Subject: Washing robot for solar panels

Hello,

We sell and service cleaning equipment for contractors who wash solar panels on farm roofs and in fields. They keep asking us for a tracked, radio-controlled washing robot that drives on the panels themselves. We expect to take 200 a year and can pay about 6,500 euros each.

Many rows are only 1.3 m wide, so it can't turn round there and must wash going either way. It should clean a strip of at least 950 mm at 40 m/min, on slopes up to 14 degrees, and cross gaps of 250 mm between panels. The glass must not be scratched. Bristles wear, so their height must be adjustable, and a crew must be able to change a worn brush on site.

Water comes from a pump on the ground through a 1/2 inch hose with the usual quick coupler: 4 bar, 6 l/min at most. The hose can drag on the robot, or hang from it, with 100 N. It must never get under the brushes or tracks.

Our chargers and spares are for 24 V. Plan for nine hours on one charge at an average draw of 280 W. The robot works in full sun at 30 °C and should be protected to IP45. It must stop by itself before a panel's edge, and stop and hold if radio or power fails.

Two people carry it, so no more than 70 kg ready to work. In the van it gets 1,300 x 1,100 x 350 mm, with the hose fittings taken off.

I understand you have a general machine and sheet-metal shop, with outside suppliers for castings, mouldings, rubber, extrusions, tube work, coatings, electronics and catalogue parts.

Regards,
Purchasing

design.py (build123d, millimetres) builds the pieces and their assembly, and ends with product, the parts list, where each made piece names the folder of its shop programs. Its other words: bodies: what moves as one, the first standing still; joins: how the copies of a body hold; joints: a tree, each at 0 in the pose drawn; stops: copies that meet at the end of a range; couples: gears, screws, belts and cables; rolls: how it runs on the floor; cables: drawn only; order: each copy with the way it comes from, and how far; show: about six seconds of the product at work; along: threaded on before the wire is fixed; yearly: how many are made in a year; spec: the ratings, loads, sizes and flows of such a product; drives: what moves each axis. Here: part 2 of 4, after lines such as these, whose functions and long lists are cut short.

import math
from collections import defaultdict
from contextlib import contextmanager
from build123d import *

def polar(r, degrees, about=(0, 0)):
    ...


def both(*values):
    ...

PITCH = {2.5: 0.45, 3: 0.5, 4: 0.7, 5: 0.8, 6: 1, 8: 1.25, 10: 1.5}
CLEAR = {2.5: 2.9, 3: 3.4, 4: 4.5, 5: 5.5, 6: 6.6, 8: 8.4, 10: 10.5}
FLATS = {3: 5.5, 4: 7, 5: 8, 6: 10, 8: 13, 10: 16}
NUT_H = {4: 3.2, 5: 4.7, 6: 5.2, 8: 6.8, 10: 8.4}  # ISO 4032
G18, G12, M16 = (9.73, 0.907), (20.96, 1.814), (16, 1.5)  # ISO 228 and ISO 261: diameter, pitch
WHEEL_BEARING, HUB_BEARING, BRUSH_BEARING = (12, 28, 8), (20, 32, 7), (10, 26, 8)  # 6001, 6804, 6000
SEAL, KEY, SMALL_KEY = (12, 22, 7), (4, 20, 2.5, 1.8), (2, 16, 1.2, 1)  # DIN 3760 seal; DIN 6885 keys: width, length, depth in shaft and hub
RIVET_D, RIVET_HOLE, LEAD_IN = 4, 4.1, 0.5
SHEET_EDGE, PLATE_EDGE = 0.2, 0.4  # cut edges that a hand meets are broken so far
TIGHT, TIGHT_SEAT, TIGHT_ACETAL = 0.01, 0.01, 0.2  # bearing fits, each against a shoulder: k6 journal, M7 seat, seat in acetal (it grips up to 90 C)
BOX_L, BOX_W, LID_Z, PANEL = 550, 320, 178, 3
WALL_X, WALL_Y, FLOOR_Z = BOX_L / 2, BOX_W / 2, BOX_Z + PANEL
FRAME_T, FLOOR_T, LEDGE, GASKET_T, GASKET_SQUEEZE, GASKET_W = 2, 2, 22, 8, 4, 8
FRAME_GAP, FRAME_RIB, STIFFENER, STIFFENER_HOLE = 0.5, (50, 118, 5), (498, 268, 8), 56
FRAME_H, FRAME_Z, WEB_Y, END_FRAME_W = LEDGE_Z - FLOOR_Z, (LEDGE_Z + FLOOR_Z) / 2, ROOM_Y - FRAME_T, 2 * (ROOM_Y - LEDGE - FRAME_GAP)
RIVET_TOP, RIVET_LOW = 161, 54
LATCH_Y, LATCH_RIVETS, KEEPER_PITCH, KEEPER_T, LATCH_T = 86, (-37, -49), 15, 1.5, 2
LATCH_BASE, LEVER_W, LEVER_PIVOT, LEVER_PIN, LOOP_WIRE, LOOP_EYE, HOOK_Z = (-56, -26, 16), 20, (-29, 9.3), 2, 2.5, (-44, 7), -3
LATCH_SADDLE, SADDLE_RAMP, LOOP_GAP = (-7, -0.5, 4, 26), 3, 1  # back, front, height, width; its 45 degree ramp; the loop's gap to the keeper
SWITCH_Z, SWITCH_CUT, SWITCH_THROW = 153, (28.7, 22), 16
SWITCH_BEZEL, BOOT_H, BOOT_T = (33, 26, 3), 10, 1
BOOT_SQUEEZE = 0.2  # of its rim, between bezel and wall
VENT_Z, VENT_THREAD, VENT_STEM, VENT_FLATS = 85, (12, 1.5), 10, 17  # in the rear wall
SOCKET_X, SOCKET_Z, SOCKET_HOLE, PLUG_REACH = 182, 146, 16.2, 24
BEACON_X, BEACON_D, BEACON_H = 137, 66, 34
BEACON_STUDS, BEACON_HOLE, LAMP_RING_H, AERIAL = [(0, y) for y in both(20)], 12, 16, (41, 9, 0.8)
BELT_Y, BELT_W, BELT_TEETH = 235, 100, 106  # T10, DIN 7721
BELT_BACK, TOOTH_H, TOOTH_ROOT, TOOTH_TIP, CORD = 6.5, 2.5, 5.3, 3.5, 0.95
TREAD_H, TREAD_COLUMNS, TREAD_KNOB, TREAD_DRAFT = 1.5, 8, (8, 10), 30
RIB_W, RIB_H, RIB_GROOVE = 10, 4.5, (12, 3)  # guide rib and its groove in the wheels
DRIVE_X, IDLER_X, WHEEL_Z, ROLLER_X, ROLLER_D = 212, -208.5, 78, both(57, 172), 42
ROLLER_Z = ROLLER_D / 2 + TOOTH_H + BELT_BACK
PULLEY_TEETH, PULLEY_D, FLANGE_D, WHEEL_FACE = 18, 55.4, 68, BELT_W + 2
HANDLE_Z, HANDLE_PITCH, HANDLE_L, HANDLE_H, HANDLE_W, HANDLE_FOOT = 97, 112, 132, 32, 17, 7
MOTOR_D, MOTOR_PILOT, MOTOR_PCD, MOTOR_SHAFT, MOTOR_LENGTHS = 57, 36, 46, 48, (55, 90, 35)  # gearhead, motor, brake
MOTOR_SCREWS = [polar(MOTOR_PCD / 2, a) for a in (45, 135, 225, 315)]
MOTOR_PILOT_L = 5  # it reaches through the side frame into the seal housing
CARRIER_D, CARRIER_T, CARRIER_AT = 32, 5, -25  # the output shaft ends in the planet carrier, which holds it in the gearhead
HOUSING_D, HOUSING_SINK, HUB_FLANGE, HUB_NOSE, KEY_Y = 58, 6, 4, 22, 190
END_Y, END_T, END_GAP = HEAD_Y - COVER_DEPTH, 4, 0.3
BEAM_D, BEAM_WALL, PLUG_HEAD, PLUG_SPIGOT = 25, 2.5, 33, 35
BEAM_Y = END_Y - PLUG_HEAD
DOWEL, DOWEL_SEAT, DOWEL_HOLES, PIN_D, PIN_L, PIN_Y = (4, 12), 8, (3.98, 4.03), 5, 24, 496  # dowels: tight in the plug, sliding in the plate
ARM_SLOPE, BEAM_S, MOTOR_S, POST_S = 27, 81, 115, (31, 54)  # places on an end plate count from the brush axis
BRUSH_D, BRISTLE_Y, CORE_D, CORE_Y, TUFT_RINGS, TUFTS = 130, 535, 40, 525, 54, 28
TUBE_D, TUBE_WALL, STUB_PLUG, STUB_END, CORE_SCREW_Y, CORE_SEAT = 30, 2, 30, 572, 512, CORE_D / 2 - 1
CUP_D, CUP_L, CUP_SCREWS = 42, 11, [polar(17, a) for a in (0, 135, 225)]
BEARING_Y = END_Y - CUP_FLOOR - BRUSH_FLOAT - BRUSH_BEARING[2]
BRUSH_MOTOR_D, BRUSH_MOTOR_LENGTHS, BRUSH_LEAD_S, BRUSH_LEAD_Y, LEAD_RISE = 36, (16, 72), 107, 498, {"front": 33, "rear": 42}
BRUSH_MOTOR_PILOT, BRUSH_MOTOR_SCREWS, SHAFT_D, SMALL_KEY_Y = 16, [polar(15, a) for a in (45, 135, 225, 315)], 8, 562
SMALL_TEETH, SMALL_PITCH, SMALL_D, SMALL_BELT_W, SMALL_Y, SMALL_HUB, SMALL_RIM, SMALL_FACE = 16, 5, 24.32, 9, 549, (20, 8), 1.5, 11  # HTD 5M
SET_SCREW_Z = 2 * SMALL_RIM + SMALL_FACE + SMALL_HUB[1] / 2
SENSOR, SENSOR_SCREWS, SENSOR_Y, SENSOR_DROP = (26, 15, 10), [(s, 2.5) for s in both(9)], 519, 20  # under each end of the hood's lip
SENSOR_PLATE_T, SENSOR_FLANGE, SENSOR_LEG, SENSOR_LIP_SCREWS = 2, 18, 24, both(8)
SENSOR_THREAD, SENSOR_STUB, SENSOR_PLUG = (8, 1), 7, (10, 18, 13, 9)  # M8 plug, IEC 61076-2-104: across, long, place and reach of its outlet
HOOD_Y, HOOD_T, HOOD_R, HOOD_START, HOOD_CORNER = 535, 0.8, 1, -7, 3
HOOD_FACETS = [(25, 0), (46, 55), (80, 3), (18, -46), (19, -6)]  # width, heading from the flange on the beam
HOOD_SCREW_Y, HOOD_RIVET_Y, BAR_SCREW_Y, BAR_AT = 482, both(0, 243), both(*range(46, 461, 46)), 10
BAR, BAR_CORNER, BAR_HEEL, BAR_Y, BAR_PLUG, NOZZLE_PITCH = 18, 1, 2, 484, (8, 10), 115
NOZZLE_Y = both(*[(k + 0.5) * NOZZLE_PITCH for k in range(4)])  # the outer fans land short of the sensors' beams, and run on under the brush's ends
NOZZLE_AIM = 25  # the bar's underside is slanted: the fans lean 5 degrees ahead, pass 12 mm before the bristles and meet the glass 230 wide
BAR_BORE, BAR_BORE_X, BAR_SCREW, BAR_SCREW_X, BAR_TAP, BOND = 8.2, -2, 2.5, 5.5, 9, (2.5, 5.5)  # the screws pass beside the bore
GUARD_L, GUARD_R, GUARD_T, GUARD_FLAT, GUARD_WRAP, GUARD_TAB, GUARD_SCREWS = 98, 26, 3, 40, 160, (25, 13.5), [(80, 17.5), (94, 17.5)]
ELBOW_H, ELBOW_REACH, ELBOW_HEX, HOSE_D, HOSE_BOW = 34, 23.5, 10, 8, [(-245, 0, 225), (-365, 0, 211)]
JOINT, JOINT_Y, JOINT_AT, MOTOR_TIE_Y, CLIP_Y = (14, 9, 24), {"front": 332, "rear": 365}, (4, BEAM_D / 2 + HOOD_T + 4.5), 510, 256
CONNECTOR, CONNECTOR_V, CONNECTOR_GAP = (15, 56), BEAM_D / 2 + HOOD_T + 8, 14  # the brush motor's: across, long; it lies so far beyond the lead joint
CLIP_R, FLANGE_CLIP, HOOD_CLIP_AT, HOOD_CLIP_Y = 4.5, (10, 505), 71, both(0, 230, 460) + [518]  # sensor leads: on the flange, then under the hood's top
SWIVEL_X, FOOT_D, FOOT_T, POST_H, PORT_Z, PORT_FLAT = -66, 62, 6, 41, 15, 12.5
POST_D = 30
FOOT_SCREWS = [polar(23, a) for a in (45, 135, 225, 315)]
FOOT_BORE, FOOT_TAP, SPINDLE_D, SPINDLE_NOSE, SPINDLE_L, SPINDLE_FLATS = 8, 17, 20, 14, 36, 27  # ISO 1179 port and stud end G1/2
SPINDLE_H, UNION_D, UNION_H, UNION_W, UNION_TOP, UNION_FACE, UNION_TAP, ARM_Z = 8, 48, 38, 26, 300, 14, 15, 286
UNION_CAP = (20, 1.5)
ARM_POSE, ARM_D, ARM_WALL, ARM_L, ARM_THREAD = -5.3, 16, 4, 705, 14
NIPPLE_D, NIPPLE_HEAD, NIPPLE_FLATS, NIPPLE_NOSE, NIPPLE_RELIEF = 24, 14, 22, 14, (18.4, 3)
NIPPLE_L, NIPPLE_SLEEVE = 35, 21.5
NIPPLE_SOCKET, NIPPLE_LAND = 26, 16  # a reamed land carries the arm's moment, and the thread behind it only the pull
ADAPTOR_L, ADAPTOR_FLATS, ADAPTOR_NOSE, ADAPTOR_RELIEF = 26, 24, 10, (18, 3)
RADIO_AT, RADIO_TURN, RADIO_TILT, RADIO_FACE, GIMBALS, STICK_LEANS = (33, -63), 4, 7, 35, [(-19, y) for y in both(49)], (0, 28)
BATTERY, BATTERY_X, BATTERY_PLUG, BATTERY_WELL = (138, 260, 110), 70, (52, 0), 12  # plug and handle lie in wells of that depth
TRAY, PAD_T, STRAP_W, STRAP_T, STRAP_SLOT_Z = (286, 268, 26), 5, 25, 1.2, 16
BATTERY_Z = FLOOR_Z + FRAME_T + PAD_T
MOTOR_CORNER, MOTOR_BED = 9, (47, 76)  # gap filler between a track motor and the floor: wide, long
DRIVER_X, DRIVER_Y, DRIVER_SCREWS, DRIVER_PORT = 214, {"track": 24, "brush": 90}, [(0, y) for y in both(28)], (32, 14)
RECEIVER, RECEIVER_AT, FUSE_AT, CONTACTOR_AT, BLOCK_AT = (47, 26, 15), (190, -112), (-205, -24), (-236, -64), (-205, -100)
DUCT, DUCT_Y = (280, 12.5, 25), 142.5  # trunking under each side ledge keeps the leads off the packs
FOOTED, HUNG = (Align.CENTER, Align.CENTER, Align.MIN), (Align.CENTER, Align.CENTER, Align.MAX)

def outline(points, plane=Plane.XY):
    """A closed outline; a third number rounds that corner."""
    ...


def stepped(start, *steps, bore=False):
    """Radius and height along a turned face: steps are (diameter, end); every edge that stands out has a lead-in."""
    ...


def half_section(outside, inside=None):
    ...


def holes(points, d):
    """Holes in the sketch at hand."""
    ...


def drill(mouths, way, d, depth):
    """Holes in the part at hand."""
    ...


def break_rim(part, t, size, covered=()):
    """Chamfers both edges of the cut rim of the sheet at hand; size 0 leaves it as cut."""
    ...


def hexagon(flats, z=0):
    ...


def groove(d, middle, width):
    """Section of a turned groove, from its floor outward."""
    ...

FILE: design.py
BRUSH_STUB = stepped(-STUB_PLUG, (TUBE_D - 2 * TUBE_WALL - 0.2, 0), (TUBE_D, 2), (14, BEARING_Y - CORE_Y),
                     (BRUSH_BEARING[0] + TIGHT, BEARING_Y + BRUSH_BEARING[2] - CORE_Y), (SHAFT_D - 0.03, STUB_END - CORE_Y))


def keyseat(key, shaft, z):
    """A closed keyway in the shaft at hand, on its +x side."""
    with BuildSketch(Plane((shaft / 2 - key[2], 0, z), (0, 0, 1), (1, 0, 0))) as slot:
        SlotOverall(key[1], key[0])
    extrude(slot.sketch, amount=key[0], mode=Mode.SUBTRACT)


def make_brush_stub():
    with BuildPart() as part:
        revolve(half_section(BRUSH_STUB), Axis.Z)
        keyseat(SMALL_KEY, SHAFT_D, SMALL_KEY_Y - CORE_Y)
        for d, depth in ((5, TUBE_D / 2), (5 - PITCH[5], TUBE_D / 2 + 3)):
            drill([(TUBE_D / 2, 0, CORE_SCREW_Y - CORE_Y)], (-1, 0, 0), d, depth)
    return part.part


def make_brush_tube():
    with BuildPart() as part:
        Cylinder(TUBE_D / 2, 2 * CORE_Y)
        Hole(TUBE_D / 2 - TUBE_WALL)
        drill([(TUBE_D / 2, 0, z) for z in both(CORE_SCREW_Y)], (-1, 0, 0), CLEAR[5], TUBE_D / 2)
    return part.part


HOOD_LINE = [(HOOD_START, (BEAM_D + HOOD_T) / 2)]  # the middle of the sheet, about the beam's axis
for facet in HOOD_FACETS:
    HOOD_LINE.append(polar(*facet, HOOD_LINE[-1]))
LIP_SLOPE = HOOD_FACETS[-1][1]
LIP = Plane((*polar(HOOD_T / 2, LIP_SLOPE + 90, polar(BAR_AT, LIP_SLOPE, HOOD_LINE[-2])), 0), (*polar(1, LIP_SLOPE), 0), (*polar(1, LIP_SLOPE + 90), 0)).location
LIP_SCREW_Y = BAR_SCREW_Y + both(*[SENSOR_Y + y for y in SENSOR_LIP_SCREWS])


def make_hood(edge=SHEET_EDGE):
    headings = [a for _, a in HOOD_FACETS]
    faces = {1: [], -1: []}
    for point, before, after in zip(HOOD_LINE, headings[:1] + headings, headings + headings[-1:]):
        for side, face in faces.items():
            corner = polar(side * HOOD_T / 2 / math.cos(math.radians(after - before) / 2), (before + after) / 2 + 90, point)
            face.append(corner if before == after else (*corner, HOOD_R if side * (after - before) > 0 else HOOD_R + HOOD_T))
    down = (*polar(1, LIP_SLOPE - 90), 0)
    with BuildPart() as part:
        extrude(outline(faces[1] + faces[-1][::-1]), amount=HOOD_Y, both=True)
        fillet([e for e in part.edges().filter_by(GeomType.LINE) if e.length < 2 * HOOD_T], HOOD_CORNER)
        break_rim(part, HOOD_T, edge)
        drill([(0, 0, z) for z in HOOD_RIVET_Y], (0, 1, 0), RIVET_HOLE, BEAM_D)
        drill([(0, 0, z) for z in both(HOOD_SCREW_Y)], (0, 1, 0), CLEAR[4], BEAM_D)
        drill([(LIP * Pos(BAR_SCREW_X, y)).position for y in LIP_SCREW_Y], down, CLEAR[BAR_SCREW], 2 * HOOD_T)
        drill([LIP.position], down, 10, 2 * HOOD_T)
    return part.part


NOZZLE_SEAT = Pos(BAR_BORE_X, 0, 0) * Rot(0, 180 - NOZZLE_AIM, 0) * Pos(0, 0, BAR / 2)
BAR_PORTS = [Plane.XY.offset(BAR / 2)] + [Plane(Pos(0, y, 0) * NOZZLE_SEAT) for y in NOZZLE_Y]  # G1/8: the elbow above, the nozzles below
BAR_SECTION = [(BAR / 2, BAR / 2, BAR_CORNER), (-BAR / 2, BAR / 2, BAR_CORNER)] + [
    (x, NOZZLE_SEAT.position.Z + (x - NOZZLE_SEAT.position.X) * math.tan(math.radians(NOZZLE_AIM)), r) for x, r in ((-BAR / 2, BAR_HEEL), (BAR / 2, BAR_CORNER))]


def make_spray_bar():
    with BuildPart() as part:
        extrude(outline(BAR_SECTION, Plane.XZ), amount=BAR_Y, both=True)
        drill([(BAR_BORE_X, -BAR_Y, 0)], (0, 1, 0), BAR_BORE, 2 * BAR_Y)
        with Locations(*BAR_PORTS):
            for d, depth in ((G18[0], BAR_TAP), (PORT_DRILL, BAR_TAP + 1)):
                Cylinder(d / 2, depth, align=HUNG, mode=Mode.SUBTRACT)
        for d, depth in ((BAR_SCREW, BAR_TAP - 2), (BAR_SCREW - PITCH[BAR_SCREW], BAR_TAP + 1)):
            drill([(BAR_SCREW_X, y, BAR / 2) for y in BAR_SCREW_Y], (0, 0, -1), d, depth)
    return part.part


def make_spray_bar_plug():
    with BuildPart() as part:
        Cylinder(BAR_PLUG[0] / 2, BAR_PLUG[1], rotation=(90, 0, 0))
    return part.part


def make_motor_guard():
    r, t, middle, tail = GUARD_R, GUARD_T, (MOTOR_S, 0), MOTOR_S - GUARD_FLAT
    end = 90 - GUARD_WRAP
    with BuildPart() as part:
        with BuildSketch(Plane.XY.offset(-2 * t)):
            with BuildLine():
                inner, outer = CenterArc(middle, r, end, GUARD_WRAP), CenterArc(middle, r + t, end, GUARD_WRAP)
                Polyline(inner @ 1, (tail, r), (tail, r + t), outer @ 1)
                Polyline(inner @ 0, polar(6, end - 90, polar(r, end, middle)), polar(6, end - 90, polar(r + t, end, middle)), outer @ 0)
            make_face()
        extrude(amount=2 * t - GUARD_L, dir=(0, 0, 1))
        tab = [(GUARD_TAB[1], 0), (r + t, 0, 2 * t), (r + t, -3 * t), (r, -3 * t), (r, -t, t), (GUARD_TAB[1], -t)]
        extrude(outline(tab, Plane.YZ.offset(tail)), amount=GUARD_TAB[0])
        with Locations((tail + GUARD_TAB[0] + t / 2, r, -2 * t)):  # bend relief
            Box(t, 4 * t, 2 * t, mode=Mode.SUBTRACT)
        drill([(s, v, 0) for s, v in GUARD_SCREWS], (0, 0, -1), 3, t)
        drill([(BRUSH_LEAD_S, r, BRUSH_LEAD_Y - END_Y - 6)], (0, 1, 0), 12, t)  # the motor's lead stays clear of its edge
    return part.part


# ================================================================ water inlet
# 100 N of hose, hanging from the coupler's end, put 86 N m through union and foot: 43 MPa in the post, 3.6 kN on each of the union's
#   bearings (5 kN static). Tightened to 80 N m, the spindle's shoulder stays seated up to 100 N m. The arm leaves its nipple with 81 N m, 215 MPa.
FOOT = stepped(0, (FOOT_D, FOOT_T), (POST_D, POST_H))
FOOT_DRILLS = [(19.15, FOOT_TAP + 3), (FOOT_BORE, POST_H - PORT_Z + 5)]  # diameter, depth
PORT_FACE, PORT_DRILL, PORT_TAP = 17, 8.8, 7


def make_swivel_foot():
    with BuildPart() as part:
        revolve(half_section(FOOT), Axis.Z)
        for d, depth in [(G12[0], FOOT_TAP)] + FOOT_DRILLS:
            drill([(0, 0, POST_H)], (0, 0, -1), d, depth)
        port = [(-PORT_FLAT, 0, PORT_Z)]
        drill(port, (-1, 0, 0), PORT_FACE, POST_D)
        drill(port, (1, 0, 0), G18[0], PORT_TAP)
        drill(port, (1, 0, 0), PORT_DRILL, PORT_FLAT)
        drill([(x, y, 0) for x, y in FOOT_SCREWS], (0, 0, 1), CLEAR[5], FOOT_T)
    return part.part


NIPPLE = stepped(-NIPPLE_NOSE, (G12[0], 0))[:2] + [(G12[0] / 2, 0), (NIPPLE_D / 2, 0)] + stepped(0, (NIPPLE_D, NIPPLE_HEAD), (NIPPLE_SLEEVE, NIPPLE_L))[2:]
NIPPLE_TAP, NIPPLE_FLAT_L = NIPPLE_SOCKET + 2.5, NIPPLE_HEAD - 4
NIPPLE_DRILLS = [(M16[0] - M16[1], NIPPLE_TAP + 2.5), (ARM_D - 2 * ARM_WALL, NIPPLE_L + NIPPLE_NOSE)]


def make_arm_nipple():
    with BuildPart() as part:
        revolve(half_section(NIPPLE), Axis.Z)
        revolve(groove(NIPPLE_RELIEF[0], -NIPPLE_RELIEF[1] / 2, NIPPLE_RELIEF[1]), Axis.Z, mode=Mode.SUBTRACT)  # thread relief
        for d, depth in [(ARM_D + 0.05, NIPPLE_LAND), (M16[0], NIPPLE_TAP)] + NIPPLE_DRILLS:
            drill([(0, 0, NIPPLE_L)], (0, 0, -1), d, depth)
        with Locations(*[(x, 0, NIPPLE_HEAD) for x in both(NIPPLE_FLATS / 2 + 2)]):
            Box(4, NIPPLE_D, NIPPLE_FLAT_L, align=HUNG, mode=Mode.SUBTRACT)
    return part.part


def make_hose_arm():  # 304 tube as hard-drawn, not annealed: yield 500 MPa, 2.3 times its stress; no weld softens it
    with BuildPart() as part:
        revolve(half_section(stepped(0, (ARM_D, ARM_L))), Axis.Z)
        Hole(ARM_D / 2 - ARM_WALL)
    return part.part


ADAPTOR_DRILLS = [(M16[0] - M16[1], ARM_THREAD + 7), (ARM_D - 2 * ARM_WALL, ADAPTOR_L + ADAPTOR_NOSE)]
ADAPTOR_TAP = ARM_THREAD + 3


def make_hose_adaptor():
    with BuildPart() as part:
        extrude(hexagon(ADAPTOR_FLATS), amount=ADAPTOR_L)
        revolve(half_section(stepped(0, (G12[0], ADAPTOR_L + ADAPTOR_NOSE))), Axis.Z)
        revolve(groove(ADAPTOR_RELIEF[0], ADAPTOR_L + ADAPTOR_RELIEF[1] / 2, ADAPTOR_RELIEF[1]), Axis.Z, mode=Mode.SUBTRACT)  # thread relief
        for d, depth in [(M16[0], ADAPTOR_TAP)] + ADAPTOR_DRILLS:
            drill([(0, 0, 0)], (0, 0, 1), d, depth)
    return part.part


# ================================================================ bought: fasteners and bearings
def shank(d, length):
    return [(d / 2 - 0.12 * d, -length), (d / 2, 0.12 * d - length), (d / 2, 0)]


def make_cap_screw(d, length):
    head = {4: 7, 5: 8.5, 6: 10}[d] / 2
    with BuildPart() as part:
        revolve(half_section(shank(d, length) + [(head, 0), (head, 0.9 * d), (0.9 * head, d)]), Axis.Z)
        extrude(hexagon({4: 3, 5: 4, 6: 5}[d], d), amount=-0.55 * d, mode=Mode.SUBTRACT)
    return part.part


def make_button_screw(d, length):
    head, high = {2.5: 4.7, 3: 5.7, 4: 7.6, 5: 9.5}[d] / 2, 0.55 * d
    with BuildPart() as part:
        revolve(half_section(shank(d, length) + [(head, 0), (head, 0.15 * high), (0.8 * head, 0.6 * high), (0.42 * head, high)]), Axis.Z)
        extrude(hexagon({2.5: 1.5, 3: 2, 4: 2.5, 5: 3}[d], high), amount=-0.35 * d, mode=Mode.SUBTRACT)
    return part.part


def make_countersunk_screw(d, length):
    with BuildPart() as part:
        revolve(half_section(shank(d, length)[:2] + [(d / 2, -0.62 * d), (1.12 * d, 0)]), Axis.Z)
        extrude(hexagon(2.5), amount=-0.44 * d, mode=Mode.SUBTRACT)
    return part.part


def hex_body(d, high):
    r = FLATS[d] / 2
    with BuildPart() as part:
        extrude(hexagon(FLATS[d]), amount=high)
        revolve(half_section([(0.97 * r, 0), (1.2 * r, 0.15 * r), (1.2 * r, high - 0.15 * r), (0.97 * r, high)]), Axis.Z, mode=Mode.INTERSECT)
    return part.part


def make_hex_bolt(d, length):
    with BuildPart() as part:
        add(hex_body(d, {4: 2.8, 10: 6.4}[d]))
        revolve(half_section(shank(d, length)), Axis.Z)
    return part.part


def make_nut(d, collar=0):
    with BuildPart() as part:
        add(hex_body(d, NUT_H[d]))
        if collar:
            with Locations((0, 0, NUT_H[d])):
                Cone(0.47 * FLATS[d], 0.4 * FLATS[d], collar, align=FOOTED)
        Hole(d / 2)
    return part.part


def make_dome_nut(d):
    r = 0.475 * FLATS[d]
    with BuildPart() as part:
        add(hex_body(d, 0.8 * d))
        revolve(half_section([(r, 0.8 * d), (r, 2 * d, r - 0.3)]), Axis.Z)
        drill([(0, 0, 0)], (0, 0, 1), d, 1.2 * d)
    return part.part


def make_ring(bore, outside, width, edge=0):
    with BuildPart() as part:
        Cylinder(outside / 2, width, align=FOOTED)
        Hole(bore / 2)
        if edge:
            chamfer(part.edges().filter_by(GeomType.CIRCLE), edge)
    return part.part


def make_inner_ring(bore, outside, width):
    return make_ring(bore, bore + 0.32 * (outside - bore), width, 0.3)


def make_outer_ring(bore, outside, width):
    return make_ring(bore + 0.32 * (outside - bore) + 0.5, outside, width, 0.3)


def make_rivet(grip):
    r = RIVET_D / 2
    with BuildPart() as part:
        revolve(half_section([(r, -grip - 4), (1.45 * r, -grip - 1.6), (1.3 * r, -grip), (r, -grip), (r, 0), (2 * r, 0), (2 * r, 0.6), (r, 1.5)]), Axis.Z)
        drill([(0, 0, -1)], (0, 0, 1), 2.4, 3)
    return part.part


def make_standoff(d, length, stud=0):
    with BuildPart() as part:
        extrude(hexagon(FLATS[d]), amount=length)
        drill([(0, 0, length)], (0, 0, -1), d, min(2.5 * d, length - 2))
        if stud:
            revolve(half_section(shank(d, stud)), Axis.Z)
        else:
            drill([(0, 0, 0)], (0, 0, 1), d, 2.5 * d)
    return part.part


def make_key(key):
    with BuildPart() as part:
        with BuildSketch():
            SlotOverall(key[1], key[0])
        extrude(amount=key[0])
    return part.part


def make_dowel():
    with BuildPart() as part:
        revolve(half_section(stepped(0, DOWEL)), Axis.Z)
    return part.part


def make_spring_pin():
    with BuildPart() as part:
        Cylinder(PIN_D / 2, PIN_L)
        Hole(PIN_D / 2 - 1)
        Box(PIN_D, 0.6, PIN_L, align=(Align.MIN, Align.CENTER, Align.CENTER), mode=Mode.SUBTRACT)
    return part.part


def make_set_screw():
    with BuildPart() as part:
        revolve(half_section(shank(4, 5)), Axis.Z)
        extrude(hexagon(2), amount=-2, mode=Mode.SUBTRACT)
    return part.part


def make_shaft_seal():
    r, rim, w = SEAL[0] / 2, SEAL[1] / 2, SEAL[2]
    with BuildPart() as part:
        revolve(outline([(r + 1.5, 0), (rim, 0), (rim, w), (rim - 1.3, w), (rim - 1.3, 2), (r + 2.2, 2), (r + 2.2, w - 0.5), (r + 1.5, w - 0.5), (r, 5), (r + 1.4, 2)], Plane.XZ), Axis.Z)
    return part.part


# ================================================================ bought: drives
def make_track_gearhead():
    with BuildPart() as part:
        revolve(half_section(stepped(-MOTOR_LENGTHS[0], (MOTOR_D, 0), (MOTOR_PILOT - 0.02, MOTOR_PILOT_L))), Axis.Z)
        drill([(x, y, 0) for x, y in MOTOR_SCREWS], (0, 0, -1), 4, 10)
        drill([(0, 0, CARRIER_AT)], (0, 0, 1), SEAL[0] + 0.1, MOTOR_PILOT_L - CARRIER_AT)
        drill([(0, 0, CARRIER_AT)], (0, 0, 1), CARRIER_D + 1, CARRIER_T + 0.1)
    return part.part


MOTOR_LEAD, BRAKE_LEAD = 130, 163  # behind the flange


def make_track_motor():
    gear, motor, _ = MOTOR_LENGTHS
    with BuildPart() as part:
        with BuildSketch(Plane.XY.offset(-gear)) as frame:
            Rectangle(MOTOR_D, MOTOR_D)
            chamfer(frame.vertices(), MOTOR_CORNER)
        extrude(amount=-motor)
        with Locations(Plane((-MOTOR_D / 2, 0, -MOTOR_LEAD), z_dir=(-1, 0, 0))):
            Cylinder(6, 4, align=FOOTED)
    return part.part


def make_motor_bed():  # injected once the motor is screwed on, and drawn as cured
    w, flat, gap = MOTOR_BED[0] / 2, MOTOR_D / 2 - MOTOR_CORNER, WHEEL_Z - MOTOR_D / 2 - FLOOR_Z
    with BuildPart() as part:
        extrude(outline([(-w, 0), (w, 0), (w, gap + w - flat), (flat, gap), (-flat, gap), (-w, gap + w - flat)], Plane.XZ), amount=MOTOR_BED[1])
    return part.part


def make_track_brake():
    with BuildPart() as part:
        revolve(half_section(stepped(-sum(MOTOR_LENGTHS), (MOTOR_D, -sum(MOTOR_LENGTHS[:2])))), Axis.Z)
    return part.part


def make_track_motor_shaft():
    with BuildPart() as part:
        revolve(half_section(stepped(CARRIER_AT, (CARRIER_D, CARRIER_AT + CARRIER_T), (SEAL[0] - 0.02, MOTOR_SHAFT))), Axis.Z)
        keyseat(KEY, SEAL[0], KEY_Y - WEB_Y)
    return part.part


def belt_spans(wheels):
    """For wheels (x, y, pitch radius) in anticlockwise order: the direction of the outward normal on the run that leaves each."""
    return [math.degrees(math.atan2(b[1] - a[1], b[0] - a[0]) - math.acos((a[2] - b[2]) / math.dist(a[:2], b[:2]))) for a, b in zip(wheels, wheels[1:] + wheels[:1])]


def belt_loop(wheels, out):
    """The face inside the line that runs so far outside the pitch line."""
    normals = belt_spans(wheels)
    with BuildSketch() as sketch:
        with BuildLine():
            for k, (x, y, r) in enumerate(wheels):
                after = wheels[(k + 1) % len(wheels)]
                CenterArc((x, y), r + out, normals[k - 1], (normals[k] - normals[k - 1]) % 360)
                Line(polar(r + out, normals[k], (x, y)), polar(after[2] + out, normals[k], after))
        make_face()
    return sketch.sketch


def belt_stations(wheels, count, first=0):
    """Evenly spaced places on the pitch line, x outward, counted from where the belt leaves the first wheel."""
    normals, legs = belt_spans(wheels), []
    for k, wheel in enumerate(wheels):
        after, turn = wheels[(k + 1) % len(wheels)], (normals[(k + 1) % len(wheels)] - normals[k]) % 360
        legs += [(math.dist(polar(wheel[2], normals[k], wheel), polar(after[2], normals[k], after)), wheel, normals[k], False), (after[2] * math.radians(turn), after, normals[k], True)]
    places = []
    for i in range(count):
        s = (i + first) * sum(leg[0] for leg in legs) / count
        for length, wheel, normal, wrapped in legs:
            if s <= length:
                break
            s -= length
        normal += math.degrees(s / wheel[2]) * wrapped
        places.append(Location((*polar(0 if wrapped else s, normal + 90, polar(wheel[2], normal, wheel)), 0), normal))
    return places


def toothed_band(wheels, count, back, tooth):
    """Side view of a toothed belt; tooth is half of one, as (outward, along), from its root to its tip."""
    corners = [(u, -v) for u, v in tooth] + tooth[::-1]
    with BuildSketch() as sketch:
        add(belt_loop(wheels, back))
        Polygon(*[tuple((at * Pos(u, v)).position)[:2] for at in belt_stations(wheels, count) for u, v in corners], align=None, mode=Mode.SUBTRACT)
    return sketch.sketch


def make_track_belt():
    end, road = PULLEY_D / 2 + CORD, ROLLER_D / 2 + TOOTH_H + CORD
    wheels = [(DRIVE_X, WHEEL_Z, end), (IDLER_X, WHEEL_Z, end), (ROLLER_X[0], ROLLER_Z, road), (ROLLER_X[-1], ROLLER_Z, road)]
    back, column, (along, over) = BELT_BACK - TREAD_H - CORD, BELT_W / TREAD_COLUMNS, TREAD_KNOB
    with BuildPart() as knob:
        extrude(outline([(along / 2, 0), (0, over / 2), (-along / 2, 0), (0, -over / 2)], Plane.YZ.offset(back - 0.6)), amount=TREAD_H + 0.6)
        draft(knob.faces().filter_by(Axis.X, reverse=True), Plane.YZ.offset(back), TREAD_DRAFT)
    with BuildPart() as part:
        extrude(toothed_band(wheels, BELT_TEETH, back, [(-CORD, TOOTH_ROOT / 2), (-CORD - TOOTH_H, TOOTH_TIP / 2)]), amount=BELT_W)
        with BuildSketch(Plane.XY.offset((BELT_W - RIB_W) / 2)):
            add(belt_loop(wheels, 0))
            add(belt_loop(wheels, -CORD - RIB_H), mode=Mode.SUBTRACT)
        extrude(amount=RIB_W, clean=False)
        with Locations(*[at * Pos(0, 0, (k + (1 + row) / 2) * column) for row in (0, 1) for at in belt_stations(wheels, BELT_TEETH, row / 2 + 0.2) for k in range(TREAD_COLUMNS - row)]):
            add(knob.part, clean=False)
    return part.part


def make_handle():
    w, h = HANDLE_L / 2, HANDLE_H
    with BuildPart() as part:
        extrude(outline([(-w, 0), (-w + 14, h, 8), (w - 14, h, 8), (w, 0), (w - 22, 0), (w - 26, h - 9, 5), (26 - w, h - 9, 5), (22 - w, 0)], Plane.XZ), amount=HANDLE_W / 2, both=True)
        chamfer([e for side in part.faces().filter_by(Axis.Y) for e in side.edges() if e.center().Z > 1], 1.5)
        for d, z in ((CLEAR[6], 0), (11, HANDLE_FOOT)):
            drill([(x, 0, z) for x in both(HANDLE_PITCH / 2)], (0, 0, 1), d, h)
    return part.part

def make_brush_gearhead():
    with BuildPart() as part:
        revolve(half_section(stepped(-BRUSH_MOTOR_LENGTHS[0], (BRUSH_MOTOR_D, 0), (BRUSH_MOTOR_PILOT, 2))), Axis.Z)
        drill([(x, y, 0) for x, y in BRUSH_MOTOR_SCREWS], (0, 0, -1), 3, 7)
        drill([(0, 0, -12)], (0, 0, 1), SHAFT_D + 0.1, 20)
        for a in range(0, 360, 90):  # sunk screws of the ring gear
            drill([(*polar(BRUSH_MOTOR_D / 2 - 1.5, a), -BRUSH_MOTOR_LENGTHS[0] / 2)], (*polar(1, a), 0), 4, 2)
    return part.part


def make_brush_motor():
    with BuildPart() as part:
        back = -sum(BRUSH_MOTOR_LENGTHS)
        revolve(half_section(stepped(back - 3, (14, back), (BRUSH_MOTOR_D, -BRUSH_MOTOR_LENGTHS[0]))), Axis.Z)
        revolve(groove(BRUSH_MOTOR_D - 1, back + 8, 1), Axis.Z, mode=Mode.SUBTRACT)
        with Locations(*[(*polar(13.5, a), back) for a in range(45, 360, 90)]):  # screws of the end cap
            Cone(1.8, 2.6, 1.5, align=HUNG)
    return part.part


def make_brush_motor_shaft():
    with BuildPart() as part:
        revolve(half_section(stepped(-12, (SHAFT_D - 0.02, STUB_END - END_Y))), Axis.Z)
        keyseat(SMALL_KEY, SHAFT_D, SMALL_KEY_Y - END_Y)
    return part.part


def make_brush_pulley():  # teeth next to the bearing, hub outward; the set screw bears on the key
    with BuildPart() as part:
        with BuildSketch(Plane.XY.offset(SMALL_RIM)):
            Circle(SMALL_D / 2)
            with PolarLocations(SMALL_D / 2, SMALL_TEETH):
                SlotOverall(4.4, 3.3, mode=Mode.SUBTRACT)
        extrude(amount=SMALL_FACE)
        with Locations((0, 0, 0), (0, 0, SMALL_RIM + SMALL_FACE)):
            Cylinder(14, SMALL_RIM, align=FOOTED)
        with Locations((0, 0, SET_SCREW_Z)):
            Cylinder(SMALL_HUB[0] / 2, SMALL_HUB[1])
        Hole(SHAFT_D / 2)
        Box(SHAFT_D / 2 + SMALL_KEY[3], SMALL_KEY[0], 2 * SET_SCREW_Z, align=(Align.MIN, Align.CENTER, Align.MIN), mode=Mode.SUBTRACT)
        drill([(SHAFT_D / 2, 0, SET_SCREW_Z)], (1, 0, 0), 4, SMALL_HUB[0])
    return part.part


def make_brush_belt():
    r = SMALL_TEETH * SMALL_PITCH / 2 / math.pi
    land, count = SMALL_D / 2 - r, SMALL_TEETH + 2 * MOTOR_S // SMALL_PITCH
    with BuildPart() as part:
        extrude(toothed_band([(MOTOR_S, 0, r), (0, 0, r)], count, 1.2, [(land, 1.55), (land - 1.2, 1.25), (land - 2, 0.5)]), amount=SMALL_BELT_W)
    return part.part


def make_bristle_roller():  # rings of tufts on a plastic core; each tuft is one wedge
    r, root, step, pitch = BRUSH_D / 2, CORE_D / 2 + 4, 360 / TUFTS, 2 * BRISTLE_Y / TUFT_RINGS
    rings = [Location((0, 0, (k + 0.5) * pitch - BRISTLE_Y), min(k, TUFT_RINGS - 1 - k) * step * 0.4) for k in range(TUFT_RINGS)]
    with BuildPart() as ring:
        extrude(outline([p for k in range(TUFTS) for p in (polar(root, k * step), polar(r, (k + 0.2) * step), polar(r, (k + 0.8) * step))]), amount=pitch / 2 - 0.7, both=True)
        Hole(CORE_D / 2 - 1)
    with BuildPart() as part:
        Cylinder(CORE_D / 2, 2 * CORE_Y)
        Hole(TUBE_D / 2 + 0.1)
        with Locations(*rings[:2], *rings[-2:]):
            add(ring.part)
        for s in (-1, 1):  # the last tufts splay out past the core
            drill([(0, 0, s * CORE_Y)], (0, 0, s), CUP_D + 4, pitch)
        for x, d in ((0, CLEAR[5]), (CORE_SEAT, 11)):  # a tuft is left out over each screw
            drill([(x, 0, z) for z in both(CORE_SCREW_Y)], (1, 0, 0), d, BRUSH_D)
        with Locations(*rings[2:-2]):
            add(ring.part, clean=False)
    return part.part


# ================================================================ bought: water
def make_union_spindle():
    with BuildPart() as part:
        revolve(half_section(stepped(-SPINDLE_NOSE, (G12[0], 0), (POST_D, 2), (SPINDLE_D, SPINDLE_H + SPINDLE_L))), Axis.Z)
        extrude(hexagon(SPINDLE_FLATS, 1), amount=SPINDLE_H - 2)
        Hole(FOOT_BORE / 2)
    return part.part


UNION_Z = LID_Z + POST_H + SPINDLE_H


def make_union_body():
    top, port = UNION_TOP - UNION_Z, ARM_Z - UNION_Z
    with BuildPart() as part:
        revolve(half_section([(UNION_D / 2 - 2, 0), (UNION_D / 2, 2), (UNION_D / 2, UNION_H - 2), (UNION_D / 2 - 3, UNION_H)]), Axis.Z)
        extrude(outline([(-18, UNION_H), (-12, UNION_H + 10, 6), (-12, top, 6), (UNION_FACE, top, 1.5), (UNION_FACE, UNION_H + 5, 4), (18, UNION_H)], Plane.XZ), amount=UNION_W / 2, both=True)
        revolve(half_section(stepped(top - 1, (UNION_CAP[0], top + UNION_CAP[1]))), Axis.Z)
        drill([(0, 0, 0)], (0, 0, 1), SPINDLE_D + 0.1, SPINDLE_L)
        drill([(0, 0, 0)], (0, 0, 1), FOOT_BORE, port + 4)
        drill([(0, 0, port)], (1, 0, 0), 10, UNION_D)
        drill([(UNION_FACE - UNION_TAP, 0, port)], (1, 0, 0), G12[0], UNION_D)
    return part.part


def make_push_in_fitting():
    with BuildPart() as part:
        revolve(half_section(stepped(-5, (G18[0], 0), (13.8, 18.5), (11, 21))), Axis.Z)
        extrude(hexagon(14), amount=5)
        Hole(3)
        drill([(0, 0, 2.5)], (0, 0, 1), HOSE_D, 20)
    return part.part


def make_elbow_stud():
    with BuildPart() as part:
        Cylinder(G18[0] / 2, 6, align=HUNG)
        extrude(hexagon(14), amount=ELBOW_HEX)
        Hole(2.8)
        drill([(0, 0, 2)], (0, 0, 1), 9, ELBOW_HEX)
    return part.part


def make_elbow_body():
    with BuildPart() as part:
        revolve(half_section([(4.5, 2), (4.5, ELBOW_HEX), (6, ELBOW_HEX), (6, ELBOW_H)]), Axis.Z)
        revolve(outline([(-8, ELBOW_H), (-8, ELBOW_H + 7.5, 1.5), (ELBOW_REACH - 3, ELBOW_H + 7.5), (ELBOW_REACH - 3, ELBOW_H)], Plane.XZ), Axis((0, 0, ELBOW_H), (1, 0, 0)))
        drill([(0, 0, 0)], (0, 0, 1), 5.6, ELBOW_H)
        drill([(-4, 0, ELBOW_H)], (1, 0, 0), 6, ELBOW_REACH)
        drill([(5, 0, ELBOW_H)], (1, 0, 0), HOSE_D, ELBOW_REACH)
        drill([(ELBOW_REACH - 9, 0, ELBOW_H)], (1, 0, 0), 11, ELBOW_REACH)
    return part.part


def make_elbow_collar():
    with BuildPart() as part:
        revolve(half_section([(5.5, -6), (5.5, 0), (7.5, 0), (7.5, 3)]), Axis.Z)
        Hole(HOSE_D / 2)
    return part.part


def make_nozzle():  # its tip is turned until the slot lies along the bar, and locked by the cap
    with BuildPart() as part:
        Cylinder(G18[0] / 2, 5, align=HUNG)
        for z in (0, 3.5):
            extrude(hexagon(12, z), amount=3)
        Cylinder(4, 8.5, align=FOOTED)
        drill([(0, 0, -5)], (0, 0, 1), 5, 10)
        Hole(0.5)
        with Locations((0, 0, 8.5)):
            Box(1.4, 12, 3, mode=Mode.SUBTRACT)
    return part.part


def make_tap_connector():
    with BuildPart() as part:
        revolve(half_section(stepped(0, (27, 14), (15.8, 36))), Axis.Z)
        revolve(groove(14.5, 19.5, 3), Axis.Z, mode=Mode.SUBTRACT)
        drill([(0, 0, 0)], (0, 0, 1), G12[0], ADAPTOR_NOSE)
        Hole(4.5)
    return part.part


def make_coupler_body():
    with BuildPart() as part:
        revolve(half_section([(13, 0), (14.5, 1), (14.5, 7), (12, 7), (12, 41), (15, 41), (15, 46), (13, 47), (13, 56), (10, 70)]), Axis.Z)
        revolve(half_section([(7.95, 0), (7.95, 5), (7.5, 7), (7.95, 7), (7.95, 22)]), Axis.Z, mode=Mode.SUBTRACT)  # socket with its catch
        Hole(4.5)
        drill([(0, 0, 70)], (0, 0, -1), 14, 20)
        drill([(*polar(13, a), 70) for a in range(0, 360, 45)], (0, 0, -1), 4, 17)  # grip flutes of the hose nut
    return part.part


def make_coupler_sleeve():
    with BuildPart() as part:
        revolve(outline([(12, 7), (16, 7, 1.5), (15, 24, 60), (16, 41, 1.5), (12, 41)], Plane.XZ), Axis.Z)
    return part.part


# ================================================================ bought: fittings of the box
LEVER_AXIS = Plane((LEVER_PIVOT[0], -LEVER_W / 2, LEVER_PIVOT[1]), z_dir=(0, 1, 0))


def make_latch():
    """The base of a corner latch; x = 0 is the wall's outer face, and the saddle stands over the wall."""
    (back, front, width), (heel, toe, high, wide) = LATCH_BASE, LATCH_SADDLE
    with BuildPart() as part:
        extrude(outline([(back, 0), (front, 0, 2), (front, 11), (front - 6, 11, 2), (front - 6, 6), (front - LATCH_T, 4), (front - LATCH_T, LATCH_T), (back, LATCH_T)], Plane.XZ), amount=width / 2, both=True)
        extrude(outline([(front - LATCH_T, 0), (heel, 0), (heel, high), (front - LATCH_T, high)], Plane.XZ), amount=width / 2, both=True)
        extrude(outline([(heel, 0), (toe, 0), (toe, high - SADDLE_RAMP), (toe - SADDLE_RAMP, high), (heel, high)], Plane.XZ), amount=wide / 2, both=True)
        drill([LEVER_AXIS.origin], LEVER_AXIS.z_dir, LEVER_PIN, LEVER_W)
        drill([(x, 0, 0) for x in LATCH_RIVETS], (0, 0, 1), RIVET_HOLE, LATCH_T)
    return part.part


def make_latch_lever():
    """Lever and loop, drawn shut. The saddle turns the loop's 300 N down the wall: less friction, 220 N draw the lid onto it.

    The four hold about 110 N m against the 69 of a hose that hangs to the side; the lid then bows 1.1 to 3 mm of the gasket's 4 of squeeze.
    """
    (back, front, width), w, (x, z) = LATCH_BASE, LOOP_WIRE, LOOP_EYE
    ramp, inside, mitre = LATCH_SADDLE[1] + LATCH_SADDLE[2] - SADDLE_RAMP, KEEPER_T + LOOP_GAP, w * math.tan(math.pi / 8)
    nose, knee = inside + w, LATCH_SADDLE[2] + 0.5
    with BuildPart() as part:
        extrude(outline([(front, 1), (front, 13, 2), (-52, 11, 20), (-69, 5, 6), (-77, 7), (-77, 5.5), (-69, 3.5, 6), (back, 1)], Plane.XZ), amount=LEVER_W / 2, both=True)
        extrude(outline([(front, 0), (front, 11), (front - 8, 11), (back - 5, 6), (back - 5, 0)], Plane.XZ), amount=width / 2, both=True, mode=Mode.SUBTRACT)
        side = [(x, z + w / 2), (ramp - knee + mitre, knee + w, 3), (nose, ramp - inside + mitre, 3), (nose, HOOK_Z - w),
                (inside, HOOK_Z - w), (inside, ramp - inside), (ramp - knee, knee), (x, z - w / 2)]
        for y in both((LEVER_W + w) / 2):
            extrude(outline(side, Plane.XZ.offset(y)), amount=w / 2, both=True)
        with Locations((nose - w / 2, 0, HOOK_Z)):
            Box(w, LEVER_W, w, align=HUNG)
        drill([LEVER_AXIS.origin], LEVER_AXIS.z_dir, LEVER_PIN, LEVER_W)
    return part.part


def make_latch_pin():  # the loop's pull passes 2.5 mm under it and holds the lever shut
    with BuildPart() as part:
        Cylinder(LEVER_PIN / 2, LEVER_W, align=FOOTED)
    return part.part


def make_latch_keeper():
    low, w = RIVET_TOP - LID_Z, LEVER_W / 2 - 1
    with BuildPart() as part:
        extrude(outline([(-14, low - 6, 4), (14, low - 6, 4), (14, low + 5, 3), (w, low + 9), (w, HOOK_Z), (-w, HOOK_Z), (-w, low + 9), (-14, low + 5, 3)], Plane.YZ), amount=KEEPER_T)
        with Locations((0, 0, HOOK_Z)):  # the hook
            Box(KEEPER_T + LOOP_GAP + LOOP_WIRE + 1, 2 * w, KEEPER_T, align=(Align.MIN, Align.CENTER, Align.MIN))
        drill([(0, y, low) for y in both(KEEPER_PITCH / 2)], (1, 0, 0), RIVET_HOLE, KEEPER_T)
    return part.part


BEZEL_Z = BOOT_T - BOOT_SQUEEZE


def make_switch_housing():
    length, width = SWITCH_CUT
    with BuildPart() as part:
        with BuildSketch(Plane.XY.offset(BEZEL_Z)):
            RectangleRounded(*SWITCH_BEZEL[:2], 3)
        extrude(amount=SWITCH_BEZEL[2])
        with BuildSketch(Plane.XY.offset(BEZEL_Z)):
            RectangleRounded(length - 0.3, width - 0.3, 1.7)
        extrude(amount=-17 - BEZEL_Z)
        for s in (-1, 1):  # snap wedges
            extrude(outline([(s * (length / 2 - 0.3), -PANEL), (s * (length / 2 + 0.5), -PANEL), (s * (length / 2 - 0.3), -11)], Plane.XZ), amount=5, both=True)
        with Locations((0, 0, -14)):
            Box(length - 2.3, width - 2.5, 20, align=FOOTED, mode=Mode.SUBTRACT)
        with Locations(*[(x, 0, -17) for x in both(5)]):
            Box(0.8, 6.3, 8, align=HUNG)
    return part.part


def make_switch_rocker():
    with BuildPart() as part:
        extrude(outline([(-12, -3), (12, -3), (12, 8, 1), (0, 5, 20), (-12, 4.5, 1)], Plane.XZ), amount=(SWITCH_CUT[1] - 2.5) / 2, both=True)
    return part.part


def make_switch_boot():  # clear silicone, closed over rocker and bezel; its rim is the gasket on the wall
    length, width, _ = SWITCH_BEZEL
    with BuildPart() as part:
        with BuildSketch(Plane.XY.offset(-BOOT_SQUEEZE)):
            RectangleRounded(length + 2 * BOOT_T, width + 2 * BOOT_T, 3 + BOOT_T)
        extrude(amount=BOOT_H + BOOT_SQUEEZE)
        fillet(part.edges().group_by(Axis.Z)[-1], 1.5 * BOOT_T)
        with BuildSketch(Plane.XY.offset(BEZEL_Z)):
            RectangleRounded(length, width, 3)
        extrude(amount=BOOT_H - BOOT_T - BEZEL_Z, mode=Mode.SUBTRACT)
        with BuildSketch(Plane.XY.offset(BEZEL_Z)):
            RectangleRounded(*SWITCH_CUT, 1.7)
        extrude(amount=-BOOT_T, mode=Mode.SUBTRACT)
    return part.part


def make_vent():  # the box breathes through its membrane when wash water cools it
    with BuildPart() as part:
        revolve(half_section(stepped(-VENT_STEM, (VENT_THREAD[0], 0), (VENT_FLATS - 1, 7))), Axis.Z)
        extrude(hexagon(VENT_FLATS), amount=3)
        drill([(0, 0, 5.5)], (0, 0, -1), 6, 2 * VENT_STEM)
        drill([(0, -VENT_FLATS / 2, 4.5)], (0, 1, 0), 1.5, VENT_FLATS)
        Cylinder(4, 1, align=FOOTED)  # membrane
    return part.part


def make_beacon_base():
    with BuildPart() as part:
        Cylinder(BEACON_D / 2 - 1, 4, align=FOOTED)
        Cylinder(14, LAMP_RING_H, align=FOOTED)  # ring of lamps
        Hole(BEACON_HOLE / 2)
        with Locations(*BEACON_STUDS):
            Cylinder(2, 8, align=HUNG)
    return part.part


def make_beacon_lens():
    r = BEACON_D / 2
    with BuildPart() as part:
        revolve(outline([(r, 4), (r, 12), (r - 1, 13), (r - 1.5, BEACON_H - 1, 3), (0, BEACON_H), (0, BEACON_H - 2), (r - 3.5, BEACON_H - 3), (r - 3, 4)], Plane.XZ), Axis.Z)
        drill([(*polar(r + 0.6, a), 4) for a in range(6, 360, 12)], (0, 0, 1), 3, 10)  # flutes of the skirt
    return part.part


def make_head_socket():
    with BuildPart() as part:
        revolve(half_section(stepped(-14, (16, 0), (21, 2.5), (16, 11))), Axis.Z)
        drill([(0, 0, 11)], (0, 0, -1), 12, 7)
    return part.part


def make_panel_nut(d, flats, high):
    with BuildPart() as part:
        extrude(hexagon(flats), amount=high)
        Hole(d / 2)
    return part.part


def make_head_plug():
    with BuildPart() as part:
        revolve(half_section([(10, 3), (10, 14), (7.5, 15), (7.5, PLUG_REACH + 8, 4)]), Axis.Z)
        with Locations(Plane((0, 0, PLUG_REACH), z_dir=(1, 0, 0))):
            Cylinder(6, 22, align=FOOTED)
        drill([(0, 0, 3)], (0, 0, 1), 16, 8)
    return part.part


def make_lead_joint():
    with BuildPart() as part:
        Box(*JOINT)
        fillet(part.edges().filter_by(Axis.Z), 2.5)
    return part.part


def make_motor_connector():  # both halves, mated, in their cradle
    d, length = CONNECTOR
    with BuildPart() as part:
        revolve(half_section([(4, -length / 2), (d / 2, 10 - length / 2), (d / 2, length / 2 - 10), (4, length / 2)]), Axis.Z)
        revolve(groove(d - 1, 0, 1), Axis.Z, mode=Mode.SUBTRACT)
        with Locations((0, BEAM_D / 2 + HOOD_T - CONNECTOR_V)):
            Box(12, 3, length / 2, align=(Align.CENTER, Align.MIN, Align.CENTER))
    return part.part


def make_corner_seal():  # sealant in the corner relief of a side frame, and in the gap to the end frame
    relief, corner = 2.5 * FRAME_T, (Align.MAX, Align.MAX, Align.MIN)
    with BuildPart() as part:
        Box(relief, relief, LEDGE + FRAME_GAP, align=corner)
        with Locations((0, 0, LEDGE)):
            Box(LEDGE, FRAME_T, FRAME_GAP, align=corner)
            Box(FRAME_T, LEDGE, FRAME_GAP, align=corner)
    return part.part


def make_hood_bond():  # adhesive in the wedge between the beam and the hood's flange
    r = BEAM_D / 2
    with BuildPart() as part:
        with BuildSketch():
            with Locations((BOND[0], 0)):
                Rectangle(BOND[1] - BOND[0], r, align=(Align.MIN, Align.MIN))
            Circle(r, mode=Mode.SUBTRACT)
        extrude(amount=BEAM_Y, both=True)
    return part.part


def make_cable_clip():
    with BuildPart() as part:
        Cylinder(CLIP_R, 5)
        with Locations((0, 0.5 - CLIP_R)):
            Box(14, 1, 14)
        Hole(3.5)
    return part.part


def make_cable_tie(bundle):
    with BuildPart() as part:
        Cylinder(bundle / 2 + 1, 3.6)
        with Locations((0, bundle / 2 + 2)):
            Box(5, 4, 5)
        Hole(bundle / 2)
    return part.part


# ================================================================ bought: electrics
def make_battery():
    top, well = BATTERY[2], BATTERY[2] - BATTERY_WELL
    with BuildPart() as part:
        Box(*BATTERY, align=FOOTED)
        fillet(part.edges().filter_by(Axis.Z), 6)
        with Locations((-28, 0, top)):  # well for the handle, with room for fingers before and behind its bar
            Box(72, 124, 2 * BATTERY_WELL, align=HUNG, mode=Mode.SUBTRACT)
        extrude(outline([(5, -62), (5, -52), (-32, -52, 6), (-32, 52, 6), (5, 52), (5, 62), (-44, 62, 14), (-44, -62, 14)], Plane.XY.offset(top - 8)), amount=8)  # folded; it hinges over the middle
        with Locations((*BATTERY_PLUG, top)):  # well for the plug, open toward the deck
            Box(44, 90, BATTERY_WELL, align=HUNG, mode=Mode.SUBTRACT)
        with Locations((*BATTERY_PLUG, well)):
            Box(10, 20, 8, align=HUNG, mode=Mode.SUBTRACT)  # XT90 socket
        drill([(BATTERY_PLUG[0], -32, well)], (0, 0, -1), 12, 8)  # charging socket: the pack can be charged in place
    return part.part


def make_battery_strap():
    """Webbing in two halves, each looped through a slot of the tray, where it stays; they close over the battery by hook and loop."""
    y, top, t = BATTERY[1] / 2, BATTERY_Z - FLOOR_Z + BATTERY[2], STRAP_T
    low, rim = STRAP_SLOT_Z + 2, TRAY[1] / 2
    with BuildPart() as part:
        half = [(y + t, top + t), (y + t, TRAY[2] + 12), (rim + t, TRAY[2] + t), (rim + t, low - t), (y, low - t), (y, top)]
        extrude(outline(half + [(-u, v) for u, v in half[::-1]], Plane.YZ), amount=STRAP_W / 2, both=True)
        with Locations(*[(0, s * (y + t + rim) / 2, low) for s in (-1, 1)]):
            Box(STRAP_W, rim - y - t, TRAY[2] - low, align=FOOTED, mode=Mode.SUBTRACT)
    return part.part


def make_battery_plug():
    with BuildPart() as part:
        Box(10, 20, 8, align=HUNG)
        Box(22, 22, 11, align=FOOTED)
    return part.part


def make_motor_driver():
    with BuildPart() as part:
        Box(80, 64, 3, align=FOOTED)
        Box(48, 48, 26, align=FOOTED)
        with Locations(*[(0, y, 26) for y in both(0, 6, 12, 18)]):
            Box(48, 3, 8, align=HUNG, mode=Mode.SUBTRACT)
        with Locations(*[(x, 0) for x in both(DRIVER_PORT[0])]):  # plug-in terminal strips
            Box(12, 46, DRIVER_PORT[1], align=FOOTED)
        drill([(x, y, 0) for x, y in DRIVER_SCREWS], (0, 0, 1), CLEAR[3], 3)
    return part.part


FUSE, FUSE_STUDS = (46, 26, 16), [(15, -5), (-15, -5), (-15, 7), (4, 7), (15, 7)]  # in, 40 A out, 3 A out; the brakes' fuse in and out
PACK_FUSE, PACK_FUSE_STUDS = (18, 42, 14), [(0, y) for y in both(14)]  # in, out
COMBINER, COMBINER_STUDS = (38, 36, 16), [(11, -10), (11, 10), (-11, 10), (-11, -10)]  # front pack, rear pack, out, minus
CONTACTOR, CONTACTOR_STUDS = (34, 32, 24), [(9, 9), (9, -9), (-9, 0)]  # in, out, coil
BLOCK, BLOCK_STUDS = (76, 30, 14), [(x, y) for y in (7, -7) for x in (-30, -18, -6, 6, 18, 30)]  # plus row, minus row


def make_terminal_unit(size, studs, screws):
    """A moulded case with screw lugs and terminals on top: fuse holder, contactor, distribution block."""
    with BuildPart() as part:
        Box(*size, align=FOOTED)
        fillet(part.edges().filter_by(Axis.Z), 3)
        with BuildSketch():
            SlotCenterPoint((0, 0), screws[-1], 10)
            holes(screws, CLEAR[3])
        extrude(amount=3)
        with Locations(*[(x, y, size[2]) for x, y in studs]):
            Cylinder(4, 3, align=FOOTED)
    return part.part


def make_cable_duct():
    with BuildPart() as part:
        Box(*DUCT, align=HUNG)
        with Locations((0, 0, -1)):
            Box(DUCT[0], DUCT[1] - 2, DUCT[2] - 2, align=HUNG, mode=Mode.SUBTRACT)
    return part.part


def make_receiver():
    with BuildPart() as part:
        Box(*RECEIVER, align=FOOTED)
        fillet(part.edges().filter_by(Axis.Z), 3)
    return part.part


def make_aerial():  # outside the box, whose metal shuts the receiver in: on the beacon's lamp ring, under the plastic lens
    with BuildPart() as part:
        Box(*AERIAL, align=FOOTED)
        fillet(part.edges().filter_by(Axis.Z), 1)
    return part.part


SENSOR_PORT = Plane.YZ.offset(SENSOR[0] / 2).location


def make_edge_sensor():
    with BuildPart() as part:
        Box(*SENSOR)
        chamfer(part.edges().filter_by(Axis.Z), 1)
        drill([(x, y, -SENSOR[2] / 2) for x, y in SENSOR_SCREWS], (0, 0, 1), 3.2, SENSOR[2])
        drill([(0, -SENSOR[1] / 2, 0)], (0, 1, 0), 8, 0.5)  # transducer
        with Locations(SENSOR_PORT):
            Cylinder(SENSOR_THREAD[0] / 2, SENSOR_STUB, align=FOOTED)
    return part.part


def make_sensor_plug():
    d, length, outlet, reach = SENSOR_PLUG
    with BuildPart() as part:
        revolve(half_section(stepped(0, (d, length))), Axis.Z)
        with Locations(Plane((0, 0, outlet), z_dir=(1, 0, 0))):
            Cylinder(3, reach, align=FOOTED)
        drill([(0, 0, 0)], (0, 0, 1), SENSOR_THREAD[0], SENSOR_STUB)
    return part.part


# ================================================================ bought: the transmitter, lying on its back
RADIO_PLANE = Plane(Pos(0, 0, RADIO_FACE) * Rot(0, RADIO_TILT, 0))
RADIO_SWITCHES, RADIO_KNOBS = [(-54, y) for y in both(44, 64)], [(-51, y) for y in both(19)]


def radio_outline(inset, plane):
    x0, x1, y, c = inset - 64, 70 - inset, 83 - inset, 15
    return outline([(x0, c - y), (x0 + 8, -y), (x1 - c, 3 - y), (x1, c + 3 - y), (x1, y - c - 3), (x1 - c, y - 3), (x0 + 8, y), (x0, y - c)], plane)


def make_radio_case():
    with BuildPart() as part:
        loft([radio_outline(6, Plane.XY), radio_outline(0, Plane.XY.offset(9)), radio_outline(0, RADIO_PLANE.offset(-7)), radio_outline(5, RADIO_PLANE)], ruled=True)
        extrude(outline([(-60, -34), (-84, -28, 7), (-84, 28, 7), (-60, 34), (-60, 26), (-77, 22, 3), (-77, -22, 3), (-60, -26)], Plane.XY.offset(12)), amount=8)  # handle
        with Locations(Plane((-60, 0, 29), z_dir=(-1, 0, 0))):  # aerial
            Cone(8, 6, 26, align=FOOTED)
        with BuildSketch(RADIO_PLANE):
            with Locations(*GIMBALS):
                Circle(26)
        extrude(amount=2)
        with Locations(*[RADIO_PLANE.location * Pos(x, y, 2) for x, y in GIMBALS]):
            Cone(15, 23, 9, align=HUNG, mode=Mode.SUBTRACT)
            Box(10.2, 10, 14.1, align=HUNG, mode=Mode.SUBTRACT)
        with Locations(*[RADIO_PLANE.location * Pos(11.5, y) for _, y in GIMBALS]):  # trim keys under the sticks
            Box(5, 13, 3, align=FOOTED)
    return part.part


def make_radio_panel():
    with BuildPart() as part:
        extrude(outline([(16, -56, 4), (62, -52, 6), (62, 52, 6), (16, 56, 4), (16, 5), (-8, 5), (-8, 15, 2), (-34, 15, 2), (-34, -15, 2), (-8, -15, 2), (-8, -5), (16, -5)]), amount=1.5)
        with Locations((42, 0, 0.5)):
            Box(32, 62, 1, align=FOOTED, mode=Mode.SUBTRACT)
        with Locations(*[(x, y, 1.5) for x in (28, 40, 52) for y in both(43)], *[(-21, y, 1.5) for y in both(8)]):  # keys and trims
            Box(7, 11, 2, align=FOOTED)
    return part.part


def make_radio_screen():
    with BuildPart() as part:
        Box(32, 62, 1, align=FOOTED)
    return part.part


def make_radio_stick():
    with BuildPart() as part:
        revolve(half_section([(2, 0), (2, 14), (4.5, 14), (4.5, 27, 1.5)]), Axis.Z)
        Cylinder(5, 10, rotation=(90, 0, 0))
    return part.part


def make_radio_knobs():
    with BuildPart() as part:
        with BuildSketch():
            SlotCenterPoint((RADIO_KNOBS[0][0], 0), (RADIO_KNOBS[0][0], 24), 14)
        extrude(amount=1.5)
        with Locations(*RADIO_KNOBS):
            Cone(5.5, 4.5, 11, align=FOOTED)
    return part.part


def make_radio_switch():
    with BuildPart() as part:
        revolve(half_section([(3, 0), (3, 4), (1.3, 4), (2, 20, 1)]), Axis.Z)
    return part.part


# ================================================================ where each copy goes, in the order of assembly
PLACES, BODIES, JOINS, JOINTS, COUPLES, STOPS, DRIVES, CABLES = defaultdict(list), defaultdict(list, frame=[]), [], [], [], [], [], []
STEPS = [[]]
UP, DOWN = (0, 0, 1), (0, 0, -1)
OVER = Rot(180, 0, 0)
SIDES = {"right": Rot(0, 0, 0), "left": Rot(0, 0, 180)}
ENDS = {"front": Rot(0, 0, 0), "rear": Rot(0, 0, 180)}


def point(at, *xyz):
    return [round(v, 3) for v in (at * Pos(*xyz or (0, 0, 0))).position]


def way(at, direction=UP):
    return [round(v, 6) for v in (at * Pos(*direction)).position - at.position]


def across(x, y, z, outward=1):
    """A place whose z runs across the robot."""
    return Plane((x, y, z), (1, 0, 0), (0, outward, 0)).location


def copy_of(piece, at, body="frame"):
    PLACES[piece].append(at)
    BODIES[body].append(name := f"{piece}-{len(PLACES[piece])}")
    return name


def step(names, **how):
    STEPS[-1].append({"put": list(names), **how})


def fit(piece, places, travel=30, side=UP, body="frame"):
    """Copies that go in with one step, from the given side of the first one's place."""
    names = [copy_of(piece, at, body) for at in places]
    step(names, travel=travel, **{"from": way(places[0], side)})
    return names


def put(piece, at, travel=30, side=UP, body="frame", **joins):
    """One copy, and what it is pressed, glued or clamped to."""
    name, = fit(piece, [at], travel, side, body)
    JOINS.extend([name, other, kind] for kind, other in joins.items())
    return name


def unit(parts, source, travel):
    """The parts (piece, place, body) of one bought unit."""
    names = [copy_of(*part) for part in parts]
    step(names, travel=travel, **{"from": source})
    return names


@contextmanager
def group(name, *path, **how):
    """What is built aside, and then brought in; the path runs from its place outward."""
    STEPS.append([])
    yield
    steps = STEPS.pop()
    STEPS[-1] += [{"group": name, "steps": steps}, {"put": ["@" + name], "path": [list(move) for move in path], **how}]


def bearing(kind, at, side, inner_body, outer_body):
    return unit([(f"{kind} bearing inner ring", at, inner_body), (f"{kind} bearing outer ring", at, outer_body)], way(at, side), 45)


def hinge(name, on, at, axis, **more):
    JOINTS.append({"name": name, "type": "hinge", "on": on, "moves": name, "at": point(at), "axis": list(axis), **more})


def at_each(at, points, z=0):
    return [at * Pos(x, y, z) for x, y in points]


def end_wall(end, x):
    return ENDS[end] * Plane((x, 0, 0), (0, 1, 0), (1, 0, 0)).location
